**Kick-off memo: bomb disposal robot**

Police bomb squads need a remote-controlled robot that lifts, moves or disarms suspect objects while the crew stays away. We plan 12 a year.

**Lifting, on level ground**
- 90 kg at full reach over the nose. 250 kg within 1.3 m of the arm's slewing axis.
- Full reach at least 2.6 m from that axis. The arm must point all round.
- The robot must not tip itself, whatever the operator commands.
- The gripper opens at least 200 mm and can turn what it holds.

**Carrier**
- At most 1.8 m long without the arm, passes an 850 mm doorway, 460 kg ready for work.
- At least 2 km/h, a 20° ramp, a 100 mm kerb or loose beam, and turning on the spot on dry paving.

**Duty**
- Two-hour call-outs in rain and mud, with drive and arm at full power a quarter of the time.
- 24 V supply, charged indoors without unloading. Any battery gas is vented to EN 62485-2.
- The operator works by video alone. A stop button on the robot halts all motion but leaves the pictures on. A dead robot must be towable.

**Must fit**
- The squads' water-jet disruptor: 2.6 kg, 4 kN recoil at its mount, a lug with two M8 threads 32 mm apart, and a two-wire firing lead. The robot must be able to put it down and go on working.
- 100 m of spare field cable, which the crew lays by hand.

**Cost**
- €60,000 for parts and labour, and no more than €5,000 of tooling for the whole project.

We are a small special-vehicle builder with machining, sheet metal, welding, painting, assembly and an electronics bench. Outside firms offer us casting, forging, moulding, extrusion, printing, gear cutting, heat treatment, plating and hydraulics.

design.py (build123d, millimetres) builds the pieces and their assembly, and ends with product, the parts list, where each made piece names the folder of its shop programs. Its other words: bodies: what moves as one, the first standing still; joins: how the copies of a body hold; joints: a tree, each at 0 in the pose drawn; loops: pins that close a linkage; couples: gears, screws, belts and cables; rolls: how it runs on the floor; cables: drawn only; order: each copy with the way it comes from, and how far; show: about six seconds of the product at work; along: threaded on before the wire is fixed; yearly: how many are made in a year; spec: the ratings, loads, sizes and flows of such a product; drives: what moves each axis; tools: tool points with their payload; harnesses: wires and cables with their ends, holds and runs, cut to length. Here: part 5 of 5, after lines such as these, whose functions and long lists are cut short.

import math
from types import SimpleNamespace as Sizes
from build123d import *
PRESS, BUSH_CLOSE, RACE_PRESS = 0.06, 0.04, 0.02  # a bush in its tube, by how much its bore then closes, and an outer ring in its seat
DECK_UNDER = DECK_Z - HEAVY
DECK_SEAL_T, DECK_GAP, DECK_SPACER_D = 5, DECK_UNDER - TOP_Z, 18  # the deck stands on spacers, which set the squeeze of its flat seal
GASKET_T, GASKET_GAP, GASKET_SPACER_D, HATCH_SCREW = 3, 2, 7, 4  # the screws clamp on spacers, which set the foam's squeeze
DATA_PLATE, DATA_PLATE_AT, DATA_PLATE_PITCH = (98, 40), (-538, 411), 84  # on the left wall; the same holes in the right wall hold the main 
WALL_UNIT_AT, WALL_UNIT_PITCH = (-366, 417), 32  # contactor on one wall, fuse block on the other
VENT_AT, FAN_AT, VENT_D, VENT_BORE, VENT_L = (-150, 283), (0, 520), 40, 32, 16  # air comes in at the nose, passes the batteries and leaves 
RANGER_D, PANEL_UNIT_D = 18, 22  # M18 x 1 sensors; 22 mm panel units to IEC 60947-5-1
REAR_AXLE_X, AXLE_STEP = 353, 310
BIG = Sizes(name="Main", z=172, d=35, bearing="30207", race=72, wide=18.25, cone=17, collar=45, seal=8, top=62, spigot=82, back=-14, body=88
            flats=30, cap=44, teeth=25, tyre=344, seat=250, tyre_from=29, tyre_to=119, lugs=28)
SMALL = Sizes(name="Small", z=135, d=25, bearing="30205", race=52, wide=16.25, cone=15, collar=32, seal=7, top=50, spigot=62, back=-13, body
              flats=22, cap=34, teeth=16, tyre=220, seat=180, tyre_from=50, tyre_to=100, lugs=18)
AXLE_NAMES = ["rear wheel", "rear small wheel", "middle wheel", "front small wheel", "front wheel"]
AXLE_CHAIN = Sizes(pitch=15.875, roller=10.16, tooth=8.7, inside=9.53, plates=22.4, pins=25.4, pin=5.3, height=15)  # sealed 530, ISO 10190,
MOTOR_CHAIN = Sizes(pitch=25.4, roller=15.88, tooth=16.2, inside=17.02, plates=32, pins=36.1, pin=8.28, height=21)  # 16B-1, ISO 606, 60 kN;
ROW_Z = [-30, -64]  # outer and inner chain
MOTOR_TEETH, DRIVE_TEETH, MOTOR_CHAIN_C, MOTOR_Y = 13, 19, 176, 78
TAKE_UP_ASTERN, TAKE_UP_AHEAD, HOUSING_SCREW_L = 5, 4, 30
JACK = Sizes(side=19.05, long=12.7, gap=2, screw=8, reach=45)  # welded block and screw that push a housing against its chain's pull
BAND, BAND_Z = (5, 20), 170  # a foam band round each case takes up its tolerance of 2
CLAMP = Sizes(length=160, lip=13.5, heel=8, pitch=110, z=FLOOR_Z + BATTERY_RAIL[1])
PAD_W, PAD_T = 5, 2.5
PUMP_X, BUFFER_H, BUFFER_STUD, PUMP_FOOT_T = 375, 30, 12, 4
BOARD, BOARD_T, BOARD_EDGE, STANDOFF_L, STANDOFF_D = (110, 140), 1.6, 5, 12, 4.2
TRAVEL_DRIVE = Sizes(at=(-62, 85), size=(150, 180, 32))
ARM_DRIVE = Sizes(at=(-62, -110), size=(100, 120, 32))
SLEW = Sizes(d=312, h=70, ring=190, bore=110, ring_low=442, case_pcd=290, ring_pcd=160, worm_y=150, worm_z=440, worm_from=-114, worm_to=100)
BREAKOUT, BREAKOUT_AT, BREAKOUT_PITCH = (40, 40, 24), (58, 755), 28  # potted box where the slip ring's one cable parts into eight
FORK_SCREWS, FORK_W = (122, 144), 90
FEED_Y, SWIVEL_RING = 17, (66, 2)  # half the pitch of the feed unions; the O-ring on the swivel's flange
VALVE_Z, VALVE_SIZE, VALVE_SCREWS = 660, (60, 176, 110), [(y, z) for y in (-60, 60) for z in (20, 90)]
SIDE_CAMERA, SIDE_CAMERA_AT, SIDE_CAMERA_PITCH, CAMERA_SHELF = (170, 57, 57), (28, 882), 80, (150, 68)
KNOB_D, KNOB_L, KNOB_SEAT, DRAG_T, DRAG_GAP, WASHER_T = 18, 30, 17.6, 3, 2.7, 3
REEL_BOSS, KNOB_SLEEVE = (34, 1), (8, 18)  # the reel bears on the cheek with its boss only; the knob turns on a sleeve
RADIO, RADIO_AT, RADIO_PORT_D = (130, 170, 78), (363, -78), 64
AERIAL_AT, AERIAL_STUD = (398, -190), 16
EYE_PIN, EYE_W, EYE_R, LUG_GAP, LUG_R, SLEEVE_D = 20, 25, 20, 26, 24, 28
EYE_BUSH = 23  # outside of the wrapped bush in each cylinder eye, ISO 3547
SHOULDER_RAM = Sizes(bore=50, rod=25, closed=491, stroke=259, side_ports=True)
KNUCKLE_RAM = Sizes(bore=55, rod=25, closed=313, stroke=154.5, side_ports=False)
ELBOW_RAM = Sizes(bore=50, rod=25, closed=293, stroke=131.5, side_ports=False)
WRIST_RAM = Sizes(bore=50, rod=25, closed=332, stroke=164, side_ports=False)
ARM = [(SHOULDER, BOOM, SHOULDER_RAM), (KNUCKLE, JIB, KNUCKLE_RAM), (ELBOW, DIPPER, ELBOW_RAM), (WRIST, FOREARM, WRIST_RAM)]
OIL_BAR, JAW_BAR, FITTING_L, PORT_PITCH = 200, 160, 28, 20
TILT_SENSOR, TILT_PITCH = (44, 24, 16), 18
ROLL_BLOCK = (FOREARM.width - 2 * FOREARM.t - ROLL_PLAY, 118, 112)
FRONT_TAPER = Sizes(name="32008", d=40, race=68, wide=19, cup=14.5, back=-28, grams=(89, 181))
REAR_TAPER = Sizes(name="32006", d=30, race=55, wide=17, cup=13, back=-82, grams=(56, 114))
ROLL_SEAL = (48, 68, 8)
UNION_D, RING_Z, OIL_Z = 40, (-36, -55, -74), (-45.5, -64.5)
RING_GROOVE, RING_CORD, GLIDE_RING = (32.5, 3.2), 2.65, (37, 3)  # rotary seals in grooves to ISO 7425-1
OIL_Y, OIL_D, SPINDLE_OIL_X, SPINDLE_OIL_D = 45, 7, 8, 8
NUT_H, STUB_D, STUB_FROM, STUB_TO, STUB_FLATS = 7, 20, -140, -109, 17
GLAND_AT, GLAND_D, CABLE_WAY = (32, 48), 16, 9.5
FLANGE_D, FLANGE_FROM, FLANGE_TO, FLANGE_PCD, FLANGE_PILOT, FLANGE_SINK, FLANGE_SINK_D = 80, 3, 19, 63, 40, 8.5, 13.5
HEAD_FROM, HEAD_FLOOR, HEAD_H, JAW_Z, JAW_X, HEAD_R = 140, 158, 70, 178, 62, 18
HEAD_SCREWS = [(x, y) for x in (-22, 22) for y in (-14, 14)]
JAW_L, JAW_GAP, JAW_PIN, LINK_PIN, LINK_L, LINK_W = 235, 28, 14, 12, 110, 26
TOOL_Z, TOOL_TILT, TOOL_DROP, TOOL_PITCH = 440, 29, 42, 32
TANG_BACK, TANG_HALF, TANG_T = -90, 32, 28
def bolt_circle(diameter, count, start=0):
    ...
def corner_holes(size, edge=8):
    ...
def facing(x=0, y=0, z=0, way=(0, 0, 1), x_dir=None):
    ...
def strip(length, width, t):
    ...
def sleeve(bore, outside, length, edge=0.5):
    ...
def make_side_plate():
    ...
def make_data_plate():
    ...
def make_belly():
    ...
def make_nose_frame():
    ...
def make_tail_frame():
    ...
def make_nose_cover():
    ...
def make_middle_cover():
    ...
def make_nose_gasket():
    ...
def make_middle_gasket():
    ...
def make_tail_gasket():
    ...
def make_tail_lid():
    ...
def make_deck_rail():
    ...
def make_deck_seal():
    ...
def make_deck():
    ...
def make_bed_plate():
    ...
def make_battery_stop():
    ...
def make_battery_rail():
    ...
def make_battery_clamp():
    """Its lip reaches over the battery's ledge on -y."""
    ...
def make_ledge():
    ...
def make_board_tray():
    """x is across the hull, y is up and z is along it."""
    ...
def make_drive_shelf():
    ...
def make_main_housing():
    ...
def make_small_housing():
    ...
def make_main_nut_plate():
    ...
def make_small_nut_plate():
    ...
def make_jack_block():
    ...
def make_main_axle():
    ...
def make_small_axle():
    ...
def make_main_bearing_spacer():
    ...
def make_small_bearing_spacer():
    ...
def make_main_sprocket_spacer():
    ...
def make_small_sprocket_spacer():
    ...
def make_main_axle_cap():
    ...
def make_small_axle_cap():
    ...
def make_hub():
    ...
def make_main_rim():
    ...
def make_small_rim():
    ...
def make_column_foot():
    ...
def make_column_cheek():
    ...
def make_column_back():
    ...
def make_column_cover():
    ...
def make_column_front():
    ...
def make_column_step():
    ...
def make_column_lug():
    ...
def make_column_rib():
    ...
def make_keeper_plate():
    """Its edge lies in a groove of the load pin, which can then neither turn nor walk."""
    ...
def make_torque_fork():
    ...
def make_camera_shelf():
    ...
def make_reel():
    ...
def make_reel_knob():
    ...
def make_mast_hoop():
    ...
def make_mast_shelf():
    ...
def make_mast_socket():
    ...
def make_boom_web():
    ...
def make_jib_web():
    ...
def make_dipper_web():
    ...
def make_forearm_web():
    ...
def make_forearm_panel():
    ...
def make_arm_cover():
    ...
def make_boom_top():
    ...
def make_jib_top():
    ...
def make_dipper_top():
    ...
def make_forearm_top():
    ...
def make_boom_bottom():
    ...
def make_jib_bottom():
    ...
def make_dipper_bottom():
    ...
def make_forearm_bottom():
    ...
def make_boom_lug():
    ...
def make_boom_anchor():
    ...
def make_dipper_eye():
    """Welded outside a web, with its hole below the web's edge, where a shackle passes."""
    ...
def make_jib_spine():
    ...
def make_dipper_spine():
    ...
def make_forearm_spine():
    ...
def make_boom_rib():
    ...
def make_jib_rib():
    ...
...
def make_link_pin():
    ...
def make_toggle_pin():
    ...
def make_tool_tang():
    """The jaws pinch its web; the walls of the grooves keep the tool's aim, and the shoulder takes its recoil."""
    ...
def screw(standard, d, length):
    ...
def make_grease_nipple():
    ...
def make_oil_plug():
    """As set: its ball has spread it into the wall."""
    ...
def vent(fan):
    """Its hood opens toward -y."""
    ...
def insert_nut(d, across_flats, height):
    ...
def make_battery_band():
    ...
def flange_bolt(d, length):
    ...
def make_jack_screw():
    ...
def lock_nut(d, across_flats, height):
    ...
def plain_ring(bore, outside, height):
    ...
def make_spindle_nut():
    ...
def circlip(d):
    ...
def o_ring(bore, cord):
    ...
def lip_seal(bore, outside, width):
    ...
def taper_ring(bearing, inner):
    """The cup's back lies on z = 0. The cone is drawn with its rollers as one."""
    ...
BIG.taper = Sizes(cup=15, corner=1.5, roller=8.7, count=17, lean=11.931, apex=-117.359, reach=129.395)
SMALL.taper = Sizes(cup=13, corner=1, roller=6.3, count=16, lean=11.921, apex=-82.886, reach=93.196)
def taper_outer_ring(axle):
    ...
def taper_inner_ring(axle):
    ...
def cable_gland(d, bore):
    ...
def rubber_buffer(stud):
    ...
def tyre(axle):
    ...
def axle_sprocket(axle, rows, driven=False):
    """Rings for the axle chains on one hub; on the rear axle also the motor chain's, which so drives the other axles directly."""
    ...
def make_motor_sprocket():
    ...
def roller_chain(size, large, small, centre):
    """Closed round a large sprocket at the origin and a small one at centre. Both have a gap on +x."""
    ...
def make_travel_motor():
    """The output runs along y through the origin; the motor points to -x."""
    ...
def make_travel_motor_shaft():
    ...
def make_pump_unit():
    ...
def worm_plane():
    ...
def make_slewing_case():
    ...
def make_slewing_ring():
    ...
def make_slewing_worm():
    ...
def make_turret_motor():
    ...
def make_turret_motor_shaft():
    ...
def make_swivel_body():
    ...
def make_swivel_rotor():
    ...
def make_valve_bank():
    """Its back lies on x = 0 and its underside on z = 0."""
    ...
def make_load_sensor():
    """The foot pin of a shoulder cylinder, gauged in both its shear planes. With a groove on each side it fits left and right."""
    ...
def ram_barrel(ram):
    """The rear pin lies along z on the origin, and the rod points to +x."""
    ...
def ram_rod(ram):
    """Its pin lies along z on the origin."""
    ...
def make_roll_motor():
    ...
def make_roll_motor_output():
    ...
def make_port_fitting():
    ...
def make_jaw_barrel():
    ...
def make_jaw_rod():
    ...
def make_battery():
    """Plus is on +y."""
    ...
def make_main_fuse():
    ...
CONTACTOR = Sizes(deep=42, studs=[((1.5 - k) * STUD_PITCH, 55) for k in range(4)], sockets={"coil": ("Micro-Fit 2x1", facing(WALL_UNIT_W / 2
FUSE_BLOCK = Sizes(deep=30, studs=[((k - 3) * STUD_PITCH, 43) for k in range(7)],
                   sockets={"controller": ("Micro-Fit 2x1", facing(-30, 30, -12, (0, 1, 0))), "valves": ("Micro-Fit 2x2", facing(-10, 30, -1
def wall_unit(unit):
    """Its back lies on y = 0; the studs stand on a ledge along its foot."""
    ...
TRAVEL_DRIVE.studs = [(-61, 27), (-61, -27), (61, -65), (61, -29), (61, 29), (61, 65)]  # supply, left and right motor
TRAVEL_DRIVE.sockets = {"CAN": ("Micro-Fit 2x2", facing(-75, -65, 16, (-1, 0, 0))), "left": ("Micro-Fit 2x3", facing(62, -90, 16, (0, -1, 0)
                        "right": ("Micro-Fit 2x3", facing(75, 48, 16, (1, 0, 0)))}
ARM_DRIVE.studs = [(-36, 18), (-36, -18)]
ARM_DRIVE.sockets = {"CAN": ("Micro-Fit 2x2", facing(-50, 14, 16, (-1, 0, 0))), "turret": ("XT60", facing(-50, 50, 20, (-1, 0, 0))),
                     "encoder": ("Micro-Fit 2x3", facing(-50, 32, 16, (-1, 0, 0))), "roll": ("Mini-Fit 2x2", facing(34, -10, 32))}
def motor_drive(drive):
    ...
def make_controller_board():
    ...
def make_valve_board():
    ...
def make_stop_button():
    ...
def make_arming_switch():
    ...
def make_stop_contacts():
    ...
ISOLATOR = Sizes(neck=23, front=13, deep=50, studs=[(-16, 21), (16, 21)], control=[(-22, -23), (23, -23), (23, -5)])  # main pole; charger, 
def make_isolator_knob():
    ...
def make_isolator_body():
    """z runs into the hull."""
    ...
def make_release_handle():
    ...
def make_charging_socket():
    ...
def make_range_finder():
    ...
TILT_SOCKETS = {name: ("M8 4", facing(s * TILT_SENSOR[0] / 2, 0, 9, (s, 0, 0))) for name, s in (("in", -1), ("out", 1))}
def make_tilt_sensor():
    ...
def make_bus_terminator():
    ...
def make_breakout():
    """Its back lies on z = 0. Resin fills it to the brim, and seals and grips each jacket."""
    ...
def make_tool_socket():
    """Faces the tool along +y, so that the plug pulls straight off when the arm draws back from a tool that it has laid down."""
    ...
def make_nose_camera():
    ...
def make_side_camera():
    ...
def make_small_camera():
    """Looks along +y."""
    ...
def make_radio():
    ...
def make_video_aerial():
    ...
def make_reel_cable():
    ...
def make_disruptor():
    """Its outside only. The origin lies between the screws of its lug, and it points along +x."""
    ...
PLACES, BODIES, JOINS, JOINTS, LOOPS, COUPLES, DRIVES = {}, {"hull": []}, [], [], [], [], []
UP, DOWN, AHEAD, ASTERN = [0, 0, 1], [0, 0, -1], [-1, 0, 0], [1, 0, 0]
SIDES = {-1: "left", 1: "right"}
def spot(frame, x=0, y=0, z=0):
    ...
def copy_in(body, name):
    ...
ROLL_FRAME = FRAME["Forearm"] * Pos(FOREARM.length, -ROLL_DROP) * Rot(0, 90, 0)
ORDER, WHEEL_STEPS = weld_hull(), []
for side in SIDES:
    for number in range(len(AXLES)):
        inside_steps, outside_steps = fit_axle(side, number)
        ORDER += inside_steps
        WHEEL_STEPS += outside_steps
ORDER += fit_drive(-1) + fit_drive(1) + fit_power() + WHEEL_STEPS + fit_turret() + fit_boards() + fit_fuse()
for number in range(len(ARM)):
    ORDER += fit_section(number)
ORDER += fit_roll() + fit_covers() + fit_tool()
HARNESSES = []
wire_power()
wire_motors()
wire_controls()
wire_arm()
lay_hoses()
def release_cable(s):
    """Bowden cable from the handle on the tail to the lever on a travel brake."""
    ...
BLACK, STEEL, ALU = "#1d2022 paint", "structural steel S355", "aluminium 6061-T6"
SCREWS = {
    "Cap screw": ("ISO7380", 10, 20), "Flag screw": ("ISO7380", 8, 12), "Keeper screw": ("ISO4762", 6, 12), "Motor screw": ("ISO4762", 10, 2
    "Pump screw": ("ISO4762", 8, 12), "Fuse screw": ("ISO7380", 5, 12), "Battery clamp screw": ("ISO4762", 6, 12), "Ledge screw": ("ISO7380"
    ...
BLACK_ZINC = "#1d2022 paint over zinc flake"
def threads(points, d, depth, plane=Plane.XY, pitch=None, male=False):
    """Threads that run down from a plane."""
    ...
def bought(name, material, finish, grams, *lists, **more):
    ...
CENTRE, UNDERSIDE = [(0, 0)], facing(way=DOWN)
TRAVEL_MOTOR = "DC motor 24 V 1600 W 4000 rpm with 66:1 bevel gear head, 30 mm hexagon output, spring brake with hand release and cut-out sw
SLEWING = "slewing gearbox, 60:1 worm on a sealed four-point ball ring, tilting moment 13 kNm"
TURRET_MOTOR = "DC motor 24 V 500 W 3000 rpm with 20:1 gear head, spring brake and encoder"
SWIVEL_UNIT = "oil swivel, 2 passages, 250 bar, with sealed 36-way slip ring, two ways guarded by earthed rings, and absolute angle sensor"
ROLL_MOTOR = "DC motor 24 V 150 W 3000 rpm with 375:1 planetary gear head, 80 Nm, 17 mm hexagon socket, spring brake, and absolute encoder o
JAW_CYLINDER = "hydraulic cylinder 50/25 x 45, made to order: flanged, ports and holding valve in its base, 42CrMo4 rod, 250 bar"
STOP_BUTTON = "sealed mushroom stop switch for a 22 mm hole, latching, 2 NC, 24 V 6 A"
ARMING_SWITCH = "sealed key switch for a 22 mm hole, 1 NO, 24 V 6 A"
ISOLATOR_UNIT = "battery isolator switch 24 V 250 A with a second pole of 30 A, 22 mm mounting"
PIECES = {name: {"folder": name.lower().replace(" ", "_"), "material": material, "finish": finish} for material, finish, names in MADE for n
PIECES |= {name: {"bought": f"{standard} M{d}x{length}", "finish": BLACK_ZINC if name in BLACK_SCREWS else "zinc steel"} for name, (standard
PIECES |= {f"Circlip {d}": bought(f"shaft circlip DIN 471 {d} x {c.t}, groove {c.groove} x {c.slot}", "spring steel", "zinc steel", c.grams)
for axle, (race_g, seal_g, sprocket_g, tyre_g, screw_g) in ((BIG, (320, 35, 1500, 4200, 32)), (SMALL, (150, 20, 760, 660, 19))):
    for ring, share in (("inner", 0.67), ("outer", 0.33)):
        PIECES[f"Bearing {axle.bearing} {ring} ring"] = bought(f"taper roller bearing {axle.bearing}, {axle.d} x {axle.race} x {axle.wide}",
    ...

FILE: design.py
for taper in (FRONT_TAPER, REAR_TAPER):
    for ring, grams in zip(("outer", "inner"), taper.grams):
        PIECES[f"Bearing {taper.name} {ring} ring"] = bought(f"taper roller bearing {taper.name}, {taper.d} x {taper.race} x {taper.wide}", "bearing steel 100Cr6", "ground steel", grams)
for (pivot, _, ram), (barrel_g, rod_g) in zip(ARM, ((3200, 2140), (2850, 1600), (2400, 1400), (2600, 1600))):
    sold_as = f"hydraulic cylinder {ram.bore}/{ram.rod} x {ram.stroke}, made to length, eyes bored {EYE_BUSH} H7, counterbalance valve, 250 bar"
    PIECES |= {pivot.name + " barrel": bought(sold_as, "steel", BLACK, barrel_g), pivot.name + " rod": bought(sold_as, "steel, hard chromed", "chrome", rod_g)}
PIECES |= {
    "Wheel bolt": bought("hex flange bolt M12 x 25, class 10.9, black zinc, DIN 6921", "steel", BLACK_ZINC, 44, threads(CENTRE, 12, 25, male=True)),
    "Jack screw": {"bought": f"ISO4017 M{JACK.screw}x{JACK.reach}", "finish": BLACK_ZINC}, "Jack nut": {"bought": f"ISO4032 M{JACK.screw}", "finish": BLACK_ZINC},
    "Camera bolt nut": {"bought": "ISO10511 M4"}, "Data plate nut": {"bought": "ISO7040 M5"}, "Standoff": {"bought": f"STANDOFF M3x{STANDOFF_L}"},
    "Motor washer": {"bought": "ISO7089 M10"}, "Reel washer": {"bought": "ISO7089 M20"}, "Drag washer": bought(f"felt washer 21 x 37 x {DRAG_T}", "felt", "grey felt", 1),
    "Port O-ring": {"bought": "ORING 10x1.5", "material": "rubber NBR"}, "Union O-ring": {"bought": f"ORING {RING_GROOVE[0]}x{RING_CORD}", "material": "rubber NBR"},
    "Swivel O-ring": {"bought": "ORING {}x{}".format(*SWIVEL_RING), "material": "rubber NBR"},
    "Glide ring": bought("rotary glide ring for a 40 mm bore, polyurethane 58 Shore D, 300 bar", "polyurethane rubber", "dark grey rubber", 0.7),
    "Eye bush": bought(f"wrapped bush {EYE_PIN} x {EYE_BUSH} x {EYE_W}, ISO 3547, steel lined with bronze and PTFE, 140 MPa", "bronze", "bronze", 19),
    "Knob sleeve": bought("spacer sleeve 6.2 x {} x {}".format(*KNOB_SLEEVE), "stainless steel", "stainless steel", 2.8),
    "Tilt sensor": bought("sealed inclinometer with gyro, 360 degrees, CAN in and out, 12 V 0.4 W", "aluminium", "black anodised aluminium", 45, threads(bolt_circle(TILT_PITCH, 2), 4, 8, UNDERSIDE),
                          threads(CENTRE, 8, 7, TILT_SOCKETS["out"][1], 1)),
    "Bus terminator": bought("sealed CAN terminating plug M8, 120 ohms", "brass", "nickel", 8, threads(CENTRE, 8, 7, pitch=1, male=True)),
    "Load sensor": bought(f"sealed load measuring pin {EYE_PIN} mm, 40 kN each way, 0.5%, two-wire 4 to 20 mA, with a radial M8 socket", "stainless steel", "stainless steel", 160),
    "Breakout": bought("potting box {} x {} x {} with two M4 inserts, cast full of re-enterable resin".format(*BREAKOUT), "PA6", "black plastic", 50, threads(bolt_circle(BREAKOUT_PITCH, 2), 4, 7, UNDERSIDE)),
    "Tool socket": bought("sealed break-away socket on a foot, two poles and screen, 8 N, with an M8 inlet", "aluminium", "#2b2622 paint", 35),
    "Release handle": bought("sealed pull-and-turn locking handle for a 22 mm hole, for two Bowden cables", "steel", "black plastic", 130, threads(CENTRE, PANEL_UNIT_D, 13, pitch=1.5, male=True)),
    "Battery pad": bought(f"self-adhesive felt strip {PAD_W} x {PAD_T}", "felt", "grey felt", 0.6),
    "Panel nut": bought("panel lock nut M22 x 1.5", "brass", "nickel", 10, threads(CENTRE, PANEL_UNIT_D, 5, UNDERSIDE, 1.5)),
    "Camera nut": bought("panel lock nut M12 x 1", "brass", "nickel", 5, threads(CENTRE, 12, 4, UNDERSIDE, 1)),
    "Range finder nut": bought("panel lock nut M18 x 1", "brass", "nickel", 8, threads(CENTRE, RANGER_D, 4, UNDERSIDE, 1)),
    "Aerial nut": bought("panel lock nut M16 x 1", "brass", "nickel", 9, threads(CENTRE, AERIAL_STUD, 5, UNDERSIDE, 1)),
    "Spindle nut": bought("self-locking slotted bearing nut M30 x 1.5", "steel", "steel", 45, threads(CENTRE, REAR_TAPER.d, NUT_H, UNDERSIDE, 1.5)),
    "Roll seal": bought("rotary shaft seal 48 x 68 x 8, type A, nbr", "rubber", "black rubber", 28),
    "Gasket spacer": bought(f"spacer ring 4.3 x {GASKET_SPACER_D} x {GASKET_GAP}", "stainless steel", "stainless steel", 0.4),
    "Oil plug": bought("ball expander plug 6 x 6.5, 450 bar", "stainless steel", "stainless steel", 1.2),
    "Grease nipple": bought("grease nipple M6, DIN 71412 A, straight", "zinc steel", "zinc steel", 3.1, threads(CENTRE, 6, 5.5, male=True)),
    "Deck spacer": bought(f"hardened spacer ring 10.5 x {DECK_SPACER_D} x {DECK_GAP:.1f}", "steel", "zinc steel", 4.6),
    "Battery band": bought("self-adhesive foam tape {} x {}, closed-cell".format(*BAND), "foam", "black foam", 12),
    "Vent": bought("hooded vent M40 x 1.5 with insect screen", "PA6", "black plastic", 24, threads(CENTRE, VENT_D, VENT_L, pitch=1.5, male=True)),
    "Vent fan": bought("hooded vent M40 x 1.5 with brushless fan 24 V 1 W, 3 m3/h", "PA6", "black plastic", 34, threads(CENTRE, VENT_D, VENT_L, pitch=1.5, male=True)),  # EN 62485-2 asks 0.72
    "Vent nut": bought("panel lock nut M40 x 1.5", "PA6", "black plastic", 5, threads(CENTRE, VENT_D, 7, UNDERSIDE, 1.5)),
    "Port fitting": bought("hose end M8 x 1 with captive face seal, DN3, 400 bar", "steel", "zinc steel", 16, threads(CENTRE, 8, 8, pitch=1, male=True)),
    "Cable gland": bought("cable gland M12 x 1.5 for 4 to 7 mm", "PA6", "black plastic", 4, threads(CENTRE, 12, 8, pitch=1.5, male=True)),
    "Twin gland": bought("cable gland M16 x 1.5 with a seal for two cables of 4 to 5 mm", "PA6", "black plastic", 7, threads(CENTRE, GLAND_D, 8, pitch=1.5, male=True)),
    "Motor sprocket": bought(f"sprocket 16B-1, {MOTOR_TEETH} teeth, hardened, hexagon bore {BIG.flats}", "steel C45", "steel", 1100),
    "Drive sprocket": bought(f"double sprocket, made to order: {DRIVE_TEETH} teeth 16B-1 and {BIG.teeth} teeth for 530 chain, hardened, hexagon bore {BIG.flats}", "steel C45", "steel", 2700),
    "Front sprocket": bought(f"sprocket for 530 chain, {BIG.teeth} teeth, hardened, hexagon bore {BIG.flats}", "steel C45", "steel", 950),
    "Axle chain": bought("sealed roller chain 530, 41 kN, 60 pitches", "steel", "grey steel", 1100),
    "Motor chain": bought("roller chain 16B-1, simplex, 60 kN, 30 pitches", "steel", "grey steel", 2060),
    "Travel motor": bought(TRAVEL_MOTOR, "aluminium", "#2f5a8a paint", 13000),
    "Travel motor shaft": bought(TRAVEL_MOTOR, "steel", "steel", 1350, threads(CENTRE, 10, 20, facing(z=MOTOR_CHAIN.tooth / 2 - 1))),
    "Pump buffer": bought("rubber buffer mount 30 x 30 M8, stud cut to 12 mm and tapped hole", "rubber", "black rubber", 45, threads(CENTRE, 8, BUFFER_STUD, male=True),
                          threads(CENTRE, 8, 10, facing(z=BUFFER_H))),
    "Wall buffer": bought("rubber buffer mount 30 x 30 M8, two tapped holes", "rubber", "black rubber", 45, threads(CENTRE, 8, 10, UNDERSIDE), threads(CENTRE, 8, 10, facing(z=BUFFER_H))),
    "Pump unit": bought(f"hydraulic power unit 24 V 1500 W, 3.7 l/min at {OIL_BAR} bar, 6 l tank, start relay, proportional relief valve, pressure and temperature sensor", "steel", "grey paint", 16000),

    "Slewing case": bought(SLEWING, "cast iron", "dark grey paint", 9500, threads(bolt_circle(SLEW.case_pcd, 12, 15), 10, 20, facing(z=DECK_UNDER)),
                           threads(corner_holes((80, 80), 7), 6, 14, worm_plane()), threads([(0, y) for y in FORK_SCREWS], 6, 12, facing(z=DECK_UNDER - SLEW.h, way=DOWN))),
    "Slewing ring": bought(SLEWING, "steel", "blackened steel", 10000),
    "Slewing worm": bought(SLEWING, "steel", "steel", 1500),
    "Turret motor": bought(TURRET_MOTOR, "steel", "#2f5a8a paint", 4400),
    "Turret motor shaft": bought(TURRET_MOTOR, "steel", "steel", 140),
    "Swivel body": bought(SWIVEL_UNIT, "aluminium", "aluminium", 1200),
    "Swivel rotor": bought(SWIVEL_UNIT, "steel", "steel", 1800),
    "Valve bank": bought(f"proportional valve bank, five 4/3 sections, 24 V coils, 250 bar, one with port relief at {JAW_BAR} bar, with hose ends", "aluminium", "dark grey paint", 4200,
                         threads(VALVE_SCREWS, 8, 14, Plane.YZ)),
    "Roll motor": bought(ROLL_MOTOR, "steel", "#2f5a8a paint", 2900),
    "Roll motor output": bought(ROLL_MOTOR, "steel", "steel", 150),
    "Jaw barrel": bought(JAW_CYLINDER, "steel", "#33291f paint", 2400, threads(bolt_circle(FLANGE_PCD, 6), 8, 15, facing(z=FLANGE_TO, way=DOWN)), threads(HEAD_SCREWS, 8, 15, facing(z=HEAD_FROM))),
    "Jaw rod": bought(JAW_CYLINDER, "steel, hard chromed", "chrome", 870),
    "Battery": bought("sealed lead-acid battery 12 V 75 Ah, handles, hold-down ledge B13, twin M8 studs with insulating caps", "lead", "dark grey plastic", 22500),
    "Main fuse": bought("fuse holder 32 V with a bolt-down fuse of 250 A and a blade fuse of 25 A on one input", "PA6", "red plastic", 150, threads(bolt_circle(DATA_PLATE_PITCH, 2), 5, 9, UNDERSIDE)),
    "Contactor": bought("sealed contactor 24 V 250 A with three outputs, fused 50, 150 and 100 A", "PA6", "grey plastic", 780, threads(bolt_circle(WALL_UNIT_PITCH, 2, 90), 6, 10, Plane.XZ)),
    "Fuse block": bought("fuse block 32 V with fuses of 5, 7.5 and 30 A and a 250 A minus bus bar of four studs", "PA6", "grey plastic", 330,
                         threads(bolt_circle(WALL_UNIT_PITCH, 2, 90), 6, 10, Plane.XZ)),
    "Travel drive": bought("two-channel motor controller 24 V 2 x 120 A, battery current limit, CAN, enable input, brake outputs, encoder inputs", "aluminium", "aluminium", 1400, threads(corner_holes(TRAVEL_DRIVE.size), 5, 10, UNDERSIDE)),
    "Arm drive": bought("two-channel motor controller 24 V, 50 A and 10 A with a 7.5 A fuse, CAN, enable input, brake outputs, encoder inputs", "aluminium", "aluminium", 500, threads(corner_holes(ARM_DRIVE.size), 5, 10, UNDERSIDE)),
    "Stop button": bought(STOP_BUTTON, "PA6", "#7a1a16 plastic", 28, threads(CENTRE, PANEL_UNIT_D, 13, pitch=1.5, male=True)),
    "Stop contacts": bought(STOP_BUTTON, "PA6", "grey plastic", 28),
    "Arming switch": bought(ARMING_SWITCH, "PA6", "black plastic", 30, threads(CENTRE, PANEL_UNIT_D, 13, pitch=1.5, male=True)),
    "Arming contacts": bought(ARMING_SWITCH, "PA6", "grey plastic", 22),
    "Isolator knob": bought(ISOLATOR_UNIT, "PA6", "black plastic", 25, threads(CENTRE, PANEL_UNIT_D, ISOLATOR.neck, pitch=1.5, male=True)),
    "Isolator body": bought(ISOLATOR_UNIT, "PA6", "black plastic", 300, threads(CENTRE, PANEL_UNIT_D, ISOLATOR.neck - ISOLATOR.front, facing(z=ISOLATOR.front, way=DOWN), 1.5)),
    "Charging socket": bought("capped charging socket, 2 poles and 2 pilot contacts, 32 V 20 A, fused", "brass", "black plastic", 45, threads(CENTRE, PANEL_UNIT_D, 13, pitch=1.5, male=True)),
    "Range finder": bought("ultrasonic range finder M18, 12 V", "PBT", "black plastic", 30, threads(CENTRE, RANGER_D, 40, pitch=1, male=True)),
    "Nose camera": bought("sealed video camera on a stalk, 12 V 1.5 W", "aluminium", BLACK, 130, threads(CENTRE, 12, 14, pitch=1, male=True)),
    "Side camera": bought("sealed zoom video camera, 12 V 3 W", "aluminium", "#b9b9b4 paint", 650, threads(bolt_circle(SIDE_CAMERA_PITCH, 2), 6, 10, UNDERSIDE)),
    "Small camera": bought("sealed video camera on a foot, 12 V 1.5 W", "aluminium", "#2b2622 paint", 190),
    "Radio": bought("sealed data and video radio with whip aerial, 12 V 15 W, camera socket fed from pins of its own", "aluminium", "#a9a9a6 paint", 1400, threads(corner_holes(RADIO, 12), 6, 10, UNDERSIDE)),
    "Video aerial": bought("collinear video aerial on a spring base, M16 stud", "PA6", "#d9d9d2 plastic", 480, threads(CENTRE, AERIAL_STUD, 20, pitch=1, male=True)),
    "Reel cable": bought("twin field cable, 100 m, wound", "PVC", "black plastic", 800),  # a spare line that the crew lays by hand; the tool in the jaws is wired through the arm
    "Disruptor": bought("recoil-damped water-jet disruptor with a laser sight on its own cell, screened lead with a self-shorting break-away plug, and mounting lug, 4 kN on its mount", "stainless steel", "polished stainless steel", 2600,
                        threads(bolt_circle(TOOL_PITCH, 2), 8, 14, facing(z=TANG_T / 2, way=DOWN))),
}


def placed(name, part):
    return [place * part for place in PLACES[name]]


if __name__ == "__main__":
    assembly = Compound(children=[
        *placed("Belly", make_belly()),  # Belly
        *placed("Bed plate", make_bed_plate()),  # Bed plate
        *placed("Battery stop", make_battery_stop()),  # Battery stop
        *placed("Battery rail", make_battery_rail()),  # Battery rail
        *placed("Jack block", make_jack_block()),  # Jack block
        *placed("Jack screw", make_jack_screw()),  # Jack screw
        *placed("Jack nut", lock_nut(JACK.screw, 13, 6.8)),  # Jack nut
        *placed("Side plate", make_side_plate()),  # Side plate
        *placed("Deck rail", make_deck_rail()),  # Deck rail
        *placed("Nose frame", make_nose_frame()),  # Nose frame
        *placed("Tail frame", make_tail_frame()),  # Tail frame
        *placed("Ledge", make_ledge()),  # Ledge
        *placed("Ledge screw", screw(*SCREWS["Ledge screw"])),  # Ledge screw
        *placed("Main housing", make_main_housing()),  # Main housing
        *placed("Bearing 30207 outer ring", taper_outer_ring(BIG)),  # Bearing 30207 outer ring
        *placed("Bearing 30207 inner ring", taper_inner_ring(BIG)),  # Bearing 30207 inner ring
        *placed("Main axle seal", lip_seal(BIG.collar, BIG.race, BIG.seal)),  # Main axle seal
        *placed("Main bearing spacer", make_main_bearing_spacer()),  # Main bearing spacer
        *placed("Main axle", make_main_axle()),  # Main axle
        *placed("Main nut plate", make_main_nut_plate()),  # Main nut plate
        *placed("Main housing screw", flange_bolt(BIG.screw, HOUSING_SCREW_L)),  # Main housing screw
        *placed("Main sprocket spacer", make_main_sprocket_spacer()),  # Main sprocket spacer
        *placed("Drive sprocket", axle_sprocket(BIG, ROW_Z[:1], driven=True)),  # Drive sprocket
        *placed("Main sprocket", axle_sprocket(BIG, ROW_Z)),  # Main sprocket
        *placed("Front sprocket", axle_sprocket(BIG, ROW_Z[1:])),  # Front sprocket
        *placed("Main axle cap", make_main_axle_cap()),  # Main axle cap
        *placed("Cap screw", screw(*SCREWS["Cap screw"])),  # Cap screw
        *placed("Main rim", make_main_rim()),  # Main rim
        *placed("Main tyre", tyre(BIG)),  # Main tyre
        *placed("Hub", make_hub()),  # Hub
        *placed("Wheel bolt", flange_bolt(12, 25)),  # Wheel bolt
        *placed("Small housing", make_small_housing()),  # Small housing
        *placed("Bearing 30205 outer ring", taper_outer_ring(SMALL)),  # Bearing 30205 outer ring
        *placed("Bearing 30205 inner ring", taper_inner_ring(SMALL)),  # Bearing 30205 inner ring
        *placed("Small axle seal", lip_seal(SMALL.collar, SMALL.race, SMALL.seal)),  # Small axle seal
        *placed("Small bearing spacer", make_small_bearing_spacer()),  # Small bearing spacer
        *placed("Small axle", make_small_axle()),  # Small axle
        *placed("Small nut plate", make_small_nut_plate()),  # Small nut plate
        *placed("Small housing screw", flange_bolt(SMALL.screw, HOUSING_SCREW_L)),  # Small housing screw
        *placed("Small sprocket spacer", make_small_sprocket_spacer()),  # Small sprocket spacer
        *placed("Small sprocket", axle_sprocket(SMALL, ROW_Z)),  # Small sprocket
        *placed("Small axle cap", make_small_axle_cap()),  # Small axle cap
        *placed("Small rim", make_small_rim()),  # Small rim
        *placed("Small tyre", tyre(SMALL)),  # Small tyre
        *placed("Travel motor", make_travel_motor()),  # Travel motor
        *placed("Travel motor shaft", make_travel_motor_shaft()),  # Travel motor shaft
        *placed("Motor sprocket", make_motor_sprocket()),  # Motor sprocket
        *placed("Motor washer", plain_ring(10.5, 20, 2)),  # Motor washer
        *placed("Motor screw", screw(*SCREWS["Motor screw"])),  # Motor screw
        *placed("Motor chain", roller_chain(MOTOR_CHAIN, DRIVE_TEETH, MOTOR_TEETH, (0, MOTOR_CHAIN_C))),  # Motor chain
        *placed("Axle chain", roller_chain(AXLE_CHAIN, BIG.teeth, SMALL.teeth, (SMALL.z - BIG.z, AXLE_STEP))),  # Axle chain
        *placed("Release handle", make_release_handle()),  # Release handle
        *placed("Stop button", make_stop_button()),  # Stop button
        *placed("Panel nut", lock_nut(PANEL_UNIT_D, 27, 5)),  # Panel nut
        *placed("Stop contacts", make_stop_contacts()),  # Stop contacts
        *placed("Isolator knob", make_isolator_knob()),  # Isolator knob
        *placed("Isolator body", make_isolator_body()),  # Isolator body
        *placed("Charging socket", make_charging_socket()),  # Charging socket
        *placed("Range finder", make_range_finder()),  # Range finder
        *placed("Range finder nut", lock_nut(RANGER_D, 24, 4)),  # Range finder nut
        *placed("Vent", vent(fan=False)),  # Vent
        *placed("Vent fan", vent(fan=True)),  # Vent fan
        *placed("Vent nut", lock_nut(VENT_D, 46, 7)),  # Vent nut
        *placed("Arming switch", make_arming_switch()),  # Arming switch
        *placed("Arming contacts", make_stop_contacts()),  # Arming contacts
        *placed("Pump buffer", rubber_buffer(stud=True)),  # Pump buffer
        *placed("Wall buffer", rubber_buffer(stud=False)),  # Wall buffer
        *placed("Wall buffer screw", screw(*SCREWS["Wall buffer screw"])),  # Wall buffer screw
        *placed("Pump unit", make_pump_unit()),  # Pump unit
        *placed("Pump screw", screw(*SCREWS["Pump screw"])),  # Pump screw
        *placed("Battery", make_battery()),  # Battery
        *placed("Battery band", make_battery_band()),  # Battery band
        *placed("Battery clamp", make_battery_clamp()),  # Battery clamp
        *placed("Battery pad", strip(CLAMP.length, PAD_W, PAD_T)),  # Battery pad
        *placed("Main fuse", make_main_fuse()),  # Main fuse
        *placed("Fuse screw", screw(*SCREWS["Fuse screw"])),  # Fuse screw
        *placed("Battery clamp screw", screw(*SCREWS["Battery clamp screw"])),  # Battery clamp screw
        *placed("Data plate", make_data_plate()),  # Data plate
        *placed("Data plate screw", screw(*SCREWS["Data plate screw"])),  # Data plate screw
        *placed("Data plate nut", insert_nut(5, 8, 6.2)),  # Data plate nut
        *placed("Nose camera", make_nose_camera()),  # Nose camera
        *placed("Camera nut", lock_nut(12, 17, 4)),  # Camera nut
        *placed("Drive shelf", make_drive_shelf()),  # Drive shelf
        *placed("Travel drive", motor_drive(TRAVEL_DRIVE)),  # Travel drive
        *placed("Drive screw", screw(*SCREWS["Drive screw"])),  # Drive screw
        *placed("Arm drive", motor_drive(ARM_DRIVE)),  # Arm drive
        *placed("Tray screw", screw(*SCREWS["Tray screw"])),  # Tray screw
        *placed("Column foot", make_column_foot()),  # Column foot
        *placed("Column step", make_column_step()),  # Column step
        *placed("Column lug", make_column_lug()),  # Column lug
        *placed("Column rib", make_column_rib()),  # Column rib
        *placed("Column cheek", make_column_cheek()),  # Column cheek
        *placed("Tie tab", make_tie_tab()),  # Tie tab
        *placed("Shoulder boss", make_shoulder_boss()),  # Shoulder boss
        *placed("Column back", make_column_back()),  # Column back
        *placed("Column front", make_column_front()),  # Column front
        *placed("Camera shelf", make_camera_shelf()),  # Camera shelf
        *placed("Slewing case", make_slewing_case()),  # Slewing case
        *placed("Slewing ring", make_slewing_ring()),  # Slewing ring
        *placed("Slewing worm", make_slewing_worm()),  # Slewing worm
        *placed("Turret motor", make_turret_motor()),  # Turret motor
        *placed("Turret motor shaft", make_turret_motor_shaft()),  # Turret motor shaft
        *placed("Deck", make_deck()),  # Deck
        *placed("Deck seal", make_deck_seal()),  # Deck seal
        *placed("Deck spacer", plain_ring(10.5, DECK_SPACER_D, DECK_GAP)),  # Deck spacer
        *placed("Slewing case screw", screw(*SCREWS["Slewing case screw"])),  # Slewing case screw
        *placed("Slewing ring screw", screw(*SCREWS["Slewing ring screw"])),  # Slewing ring screw
        *placed("Swivel rotor", make_swivel_rotor()),  # Swivel rotor
        *placed("Swivel body", make_swivel_body()),  # Swivel body
        *placed("Swivel O-ring", o_ring(*SWIVEL_RING)),  # Swivel O-ring
        *placed("Swivel screw", screw(*SCREWS["Swivel screw"])),  # Swivel screw
        *placed("Torque fork", make_torque_fork()),  # Torque fork
        *placed("Fork screw", screw(*SCREWS["Fork screw"])),  # Fork screw
        *placed("Deck screw", screw(*SCREWS["Deck screw"])),  # Deck screw
        *placed("Turret motor screw", screw(*SCREWS["Turret motor screw"])),  # Turret motor screw
        *placed("Valve bank", make_valve_bank()),  # Valve bank
        *placed("Valve screw", screw(*SCREWS["Valve screw"])),  # Valve screw
        *placed("Cable gland", cable_gland(12, 5.6)),  # Cable gland
        *placed("Twin gland", cable_gland(GLAND_D, 9)),  # Twin gland
        *placed("Breakout", make_breakout()),  # Breakout
        *placed("Side camera", make_side_camera()),  # Side camera
        *placed("Side camera screw", screw(*SCREWS["Side camera screw"])),  # Side camera screw
        *placed("Fuse block", wall_unit(FUSE_BLOCK)),  # Fuse block
        *placed("Wall screw", screw(*SCREWS["Wall screw"])),  # Wall screw
        *placed("Contactor", wall_unit(CONTACTOR)),  # Contactor
        *placed("Board tray", make_board_tray()),  # Board tray
        *placed("Standoff", plain_ring(3, STANDOFF_D, STANDOFF_L)),  # Standoff
        *placed("Controller board", make_controller_board()),  # Controller board
        *placed("Valve board", make_valve_board()),  # Valve board
        *placed("Board screw", screw(*SCREWS["Board screw"])),  # Board screw
        *placed("Boom top", make_boom_top()),  # Boom top
        *placed("Shoulder tube", make_shoulder_tube()),  # Shoulder tube
        *placed("Boom web", make_boom_web()),  # Boom web
        *placed("Boom lug", make_boom_lug()),  # Boom lug
        *placed("Boom rib", make_boom_rib()),  # Boom rib
        *placed("Boom anchor", make_boom_anchor()),  # Boom anchor
        *placed("Knuckle boss", make_knuckle_boss()),  # Knuckle boss
        *placed("Boom bottom", make_boom_bottom()),  # Boom bottom
        *placed("Shoulder bush", make_shoulder_bush()),  # Shoulder bush
        *placed("Grease nipple", make_grease_nipple()),  # Grease nipple
        *placed("Shoulder barrel", ram_barrel(SHOULDER_RAM)),  # Shoulder barrel
        *placed("Shoulder rod", ram_rod(SHOULDER_RAM)),  # Shoulder rod
        *placed("Eye bush", sleeve(EYE_PIN, EYE_BUSH + RACE_PRESS, EYE_W, 0.4)),  # Eye bush
        *placed("Load sensor", make_load_sensor()),  # Load sensor
        *placed("Tilt sensor", make_tilt_sensor()),  # Tilt sensor
        *placed("Bus terminator", make_bus_terminator()),  # Bus terminator
        *placed("Reel", make_reel()),  # Reel
        *placed("Drag washer", plain_ring(21, 37, DRAG_T)),  # Drag washer
        *placed("Reel axle", make_reel_axle()),  # Reel axle
        *placed("Circlip 20", circlip(20)),  # Circlip 20
        *placed("Keeper plate", make_keeper_plate()),  # Keeper plate
        *placed("Keeper screw", screw(*SCREWS["Keeper screw"])),  # Keeper screw
        *placed("Reel knob", make_reel_knob()),  # Reel knob
        *placed("Knob sleeve", plain_ring(6.2, *KNOB_SLEEVE)),  # Knob sleeve
        *placed("Knob screw", screw(*SCREWS["Knob screw"])),  # Knob screw
        *placed("Reel cable", make_reel_cable()),  # Reel cable
        *placed("Reel washer", plain_ring(21, 37, WASHER_T)),  # Reel washer
        *placed("Boom sleeve", make_boom_sleeve()),  # Boom sleeve
        *placed("Boom pin", make_boom_pin()),  # Boom pin
        *placed("Shoulder pin", make_shoulder_pin()),  # Shoulder pin
        *placed("Shoulder cap", make_shoulder_cap()),  # Shoulder cap
        *placed("Flag post", make_flag_post()),  # Flag post
        *placed("Pin flag", make_pin_flag()),  # Pin flag
        *placed("Flag screw", screw(*SCREWS["Flag screw"])),  # Flag screw
        *placed("Jib top", make_jib_top()),  # Jib top
        *placed("Knuckle tube", make_knuckle_tube()),  # Knuckle tube
        *placed("Jib web", make_jib_web()),  # Jib web
        *placed("Jib spine", make_jib_spine()),  # Jib spine
        *placed("Jib rib", make_jib_rib()),  # Jib rib
        *placed("Elbow boss", make_elbow_boss()),  # Elbow boss
        *placed("Jib bottom", make_jib_bottom()),  # Jib bottom
        *placed("Knuckle bush", make_knuckle_bush()),  # Knuckle bush
        *placed("Knuckle barrel", ram_barrel(KNUCKLE_RAM)),  # Knuckle barrel
        *placed("Knuckle rod", ram_rod(KNUCKLE_RAM)),  # Knuckle rod
        *placed("Rod pin", make_rod_pin()),  # Rod pin
        *placed("Knuckle pin", make_knuckle_pin()),  # Knuckle pin
        *placed("Knuckle cap", make_knuckle_cap()),  # Knuckle cap
        *placed("Dipper top", make_dipper_top()),  # Dipper top
        *placed("Elbow tube", make_elbow_tube()),  # Elbow tube
        *placed("Dipper web", make_dipper_web()),  # Dipper web
        *placed("Dipper spine", make_dipper_spine()),  # Dipper spine
        *placed("Dipper rib", make_dipper_rib()),  # Dipper rib
        *placed("Wrist boss", make_wrist_boss()),  # Wrist boss
        *placed("Dipper bottom", make_dipper_bottom()),  # Dipper bottom
        *placed("Dipper eye", make_dipper_eye()),  # Dipper eye
        *placed("Elbow bush", make_elbow_bush()),  # Elbow bush
        *placed("Elbow barrel", ram_barrel(ELBOW_RAM)),  # Elbow barrel
        *placed("Elbow rod", ram_rod(ELBOW_RAM)),  # Elbow rod
        *placed("Jib pin", make_jib_pin()),  # Jib pin
        *placed("Elbow pin", make_elbow_pin()),  # Elbow pin
        *placed("Elbow cap", make_elbow_cap()),  # Elbow cap
        *placed("Forearm top", make_forearm_top()),  # Forearm top
        *placed("Wrist tube", make_wrist_tube()),  # Wrist tube
        *placed("Forearm web", make_forearm_web()),  # Forearm web
        *placed("Forearm spine", make_forearm_spine()),  # Forearm spine
        *placed("Forearm rib", make_forearm_rib()),  # Forearm rib
        *placed("Forearm bottom", make_forearm_bottom()),  # Forearm bottom
        *placed("Wrist bush", make_wrist_bush()),  # Wrist bush
        *placed("Wrist barrel", ram_barrel(WRIST_RAM)),  # Wrist barrel
        *placed("Wrist rod", ram_rod(WRIST_RAM)),  # Wrist rod
        *placed("Dipper pin", make_dipper_pin()),  # Dipper pin
        *placed("Wrist pin", make_wrist_pin()),  # Wrist pin
        *placed("Wrist cap", make_wrist_cap()),  # Wrist cap
        *placed("Roll housing", make_roll_housing()),  # Roll housing
        *placed("Roll spindle", make_roll_spindle()),  # Roll spindle
        *placed("Jaw barrel", make_jaw_barrel()),  # Jaw barrel
        *placed("Jaw rod", make_jaw_rod()),  # Jaw rod
        *placed("Roll motor", make_roll_motor()),  # Roll motor
        *placed("Roll motor output", make_roll_motor_output()),  # Roll motor output
        *placed("Port O-ring", o_ring(10, 1.5)),  # Port O-ring
        *placed("Flange screw", screw(*SCREWS["Flange screw"])),  # Flange screw
        *placed("Roll seal", lip_seal(*ROLL_SEAL)),  # Roll seal
        *placed("Bearing 32008 inner ring", taper_ring(FRONT_TAPER, inner=True)),  # Bearing 32008 inner ring
        *placed("Union O-ring", o_ring(RING_GROOVE[0], RING_CORD)),  # Union O-ring
        *placed("Glide ring", plain_ring(GLIDE_RING[0], UNION_D, GLIDE_RING[1])),  # Glide ring
        *placed("Oil plug", make_oil_plug()),  # Oil plug
        *placed("Bearing 32008 outer ring", taper_ring(FRONT_TAPER, inner=False)),  # Bearing 32008 outer ring
        *placed("Bearing 32006 outer ring", taper_ring(REAR_TAPER, inner=False)),  # Bearing 32006 outer ring
        *placed("Port fitting", make_port_fitting()),  # Port fitting
        *placed("Bearing 32006 inner ring", taper_ring(REAR_TAPER, inner=True)),  # Bearing 32006 inner ring
        *placed("Spindle nut", make_spindle_nut()),  # Spindle nut
        *placed("Roll motor screw", screw(*SCREWS["Roll motor screw"])),  # Roll motor screw
        *placed("Cross head", make_cross_head()),  # Cross head
        *placed("Cross head screw", screw(*SCREWS["Cross head screw"])),  # Cross head screw
        *placed("Jaw link", make_jaw_link()),  # Jaw link
        *placed("Link washer", make_link_washer()),  # Link washer
        *placed("Jaw tip", make_jaw_tip()),  # Jaw tip
        *placed("Jaw lining", make_jaw_lining()),  # Jaw lining
        *placed("Jaw plate", make_jaw_plate()),  # Jaw plate
        *placed("Jaw screw", screw(*SCREWS["Jaw screw"])),  # Jaw screw
        *placed("Link pin", make_link_pin()),  # Link pin
        *placed("Circlip 12", circlip(12)),  # Circlip 12
        *placed("Jaw sleeve", make_jaw_sleeve()),  # Jaw sleeve
        *placed("Jaw pin", make_jaw_pin()),  # Jaw pin
        *placed("Circlip 14", circlip(14)),  # Circlip 14
        *placed("Link sleeve", make_link_sleeve()),  # Link sleeve
        *placed("Toggle pin", make_toggle_pin()),  # Toggle pin
        *placed("Small camera", make_small_camera()),  # Small camera
        *placed("Tool socket", make_tool_socket()),  # Tool socket
        *placed("Camera screw", screw(*SCREWS["Camera screw"])),  # Camera screw
        *placed("Forearm panel", make_forearm_panel()),  # Forearm panel
        *placed("Roll housing screw", screw(*SCREWS["Roll housing screw"])),  # Roll housing screw
        *placed("Panel screw", screw(*SCREWS["Panel screw"])),  # Panel screw
        *placed("Column cover", make_column_cover()),  # Column cover
        *placed("Arm cover", make_arm_cover()),  # Arm cover
        *placed("Hand hole screw", screw(*SCREWS["Hand hole screw"])),  # Hand hole screw
        *placed("Tail lid", make_tail_lid()),  # Tail lid
        *placed("Tail gasket", make_tail_gasket()),  # Tail gasket
        *placed("Gasket spacer", plain_ring(4.3, GASKET_SPACER_D, GASKET_GAP)),  # Gasket spacer
        *placed("Mast hoop", make_mast_hoop()),  # Mast hoop
        *placed("Mast shelf", make_mast_shelf()),  # Mast shelf
        *placed("Camera bolt", screw(*SCREWS["Camera bolt"])),  # Camera bolt
        *placed("Camera bolt nut", insert_nut(4, 7, 5)),  # Camera bolt nut
        *placed("Mast socket", make_mast_socket()),  # Mast socket
        *placed("Mast screw", screw(*SCREWS["Mast screw"])),  # Mast screw
        *placed("Mast set screw", screw(*SCREWS["Mast set screw"])),  # Mast set screw
        *placed("Radio", make_radio()),  # Radio
        *placed("Radio screw", screw(*SCREWS["Radio screw"])),  # Radio screw
        *placed("Video aerial", make_video_aerial()),  # Video aerial
        *placed("Aerial nut", lock_nut(AERIAL_STUD, 22, 5)),  # Aerial nut
        *placed("Lid screw", screw(*SCREWS["Lid screw"])),  # Lid screw
        *placed("Middle cover", make_middle_cover()),  # Middle cover
        *placed("Middle gasket", make_middle_gasket()),  # Middle gasket
        *placed("Cover screw", screw(*SCREWS["Cover screw"])),  # Cover screw
        *placed("Nose cover", make_nose_cover()),  # Nose cover
        *placed("Nose gasket", make_nose_gasket()),  # Nose gasket
        *placed("Tool tang", make_tool_tang()),  # Tool tang
        *placed("Disruptor", make_disruptor()),  # Disruptor
        *placed("Tang screw", screw(*SCREWS["Tang screw"])),  # Tang screw
    ])

product = {
    "name": "Bomb disposal robot",
    "yearly": 12,
    "pieces": PIECES,
    "bodies": BODIES,
    "joins": JOINS,
    "joints": JOINTS,
    "loops": LOOPS,
    "couples": COUPLES,
    "drives": DRIVES,
    "tools": [{"on": "Cross head-1", "at": spot(ROLL_FRAME, z=JAW_Z + JAW_L - 25), "payload_kg": 90}],
    "rolls": {"along": AHEAD, "wheels": [[f"{side} {name}", copy_in(f"{side} {name}", "tyre")] for side in SIDES.values() for name in AXLE_NAMES[::2]]},
    "order": ORDER,
    "harnesses": HARNESSES,
    "cables": [release_cable(s) for s in SIDES],
    "show": [
        {"move": {"shoulder": 45, "knuckle": -20, "elbow": -15, "wrist": -25, "gripper roll": 90, "turret": 40}, "seconds": 2},
        {"move": {"shoulder": 20, "knuckle": 25, "elbow": 35, "wrist": -60, "gripper roll": -90, "turret": -30, "roll": 500}, "seconds": 2},
        {"move": {"shoulder": -1.15, "knuckle": 0, "elbow": 0, "wrist": 0, "gripper roll": 0, "turret": 0}, "seconds": 2},
        {"move": {"jaws": 25, "tool": 30, "shoulder": -0.85, "roll": 467}, "seconds": 1},
    ],
    # The flows are the two ways through the rotary union; all other oil runs in hoses and bought units
    "spec": {"grams": 460000, "volts": 24, "loads": [{"on": "Cross head-1", "newtons": 880, "way": DOWN}],
             "flows": [{"of": "hydraulic oil", "bar": JAW_BAR, "in": spot(ROLL_FRAME, s * PORT_PITCH / 2, OIL_Y, 12 - ROLL_BLOCK[2]),
                        "out": spot(ROLL_FRAME, s * SPINDLE_OIL_X, 0, FLANGE_TO), "bore": 2} for s in SIDES]},
}
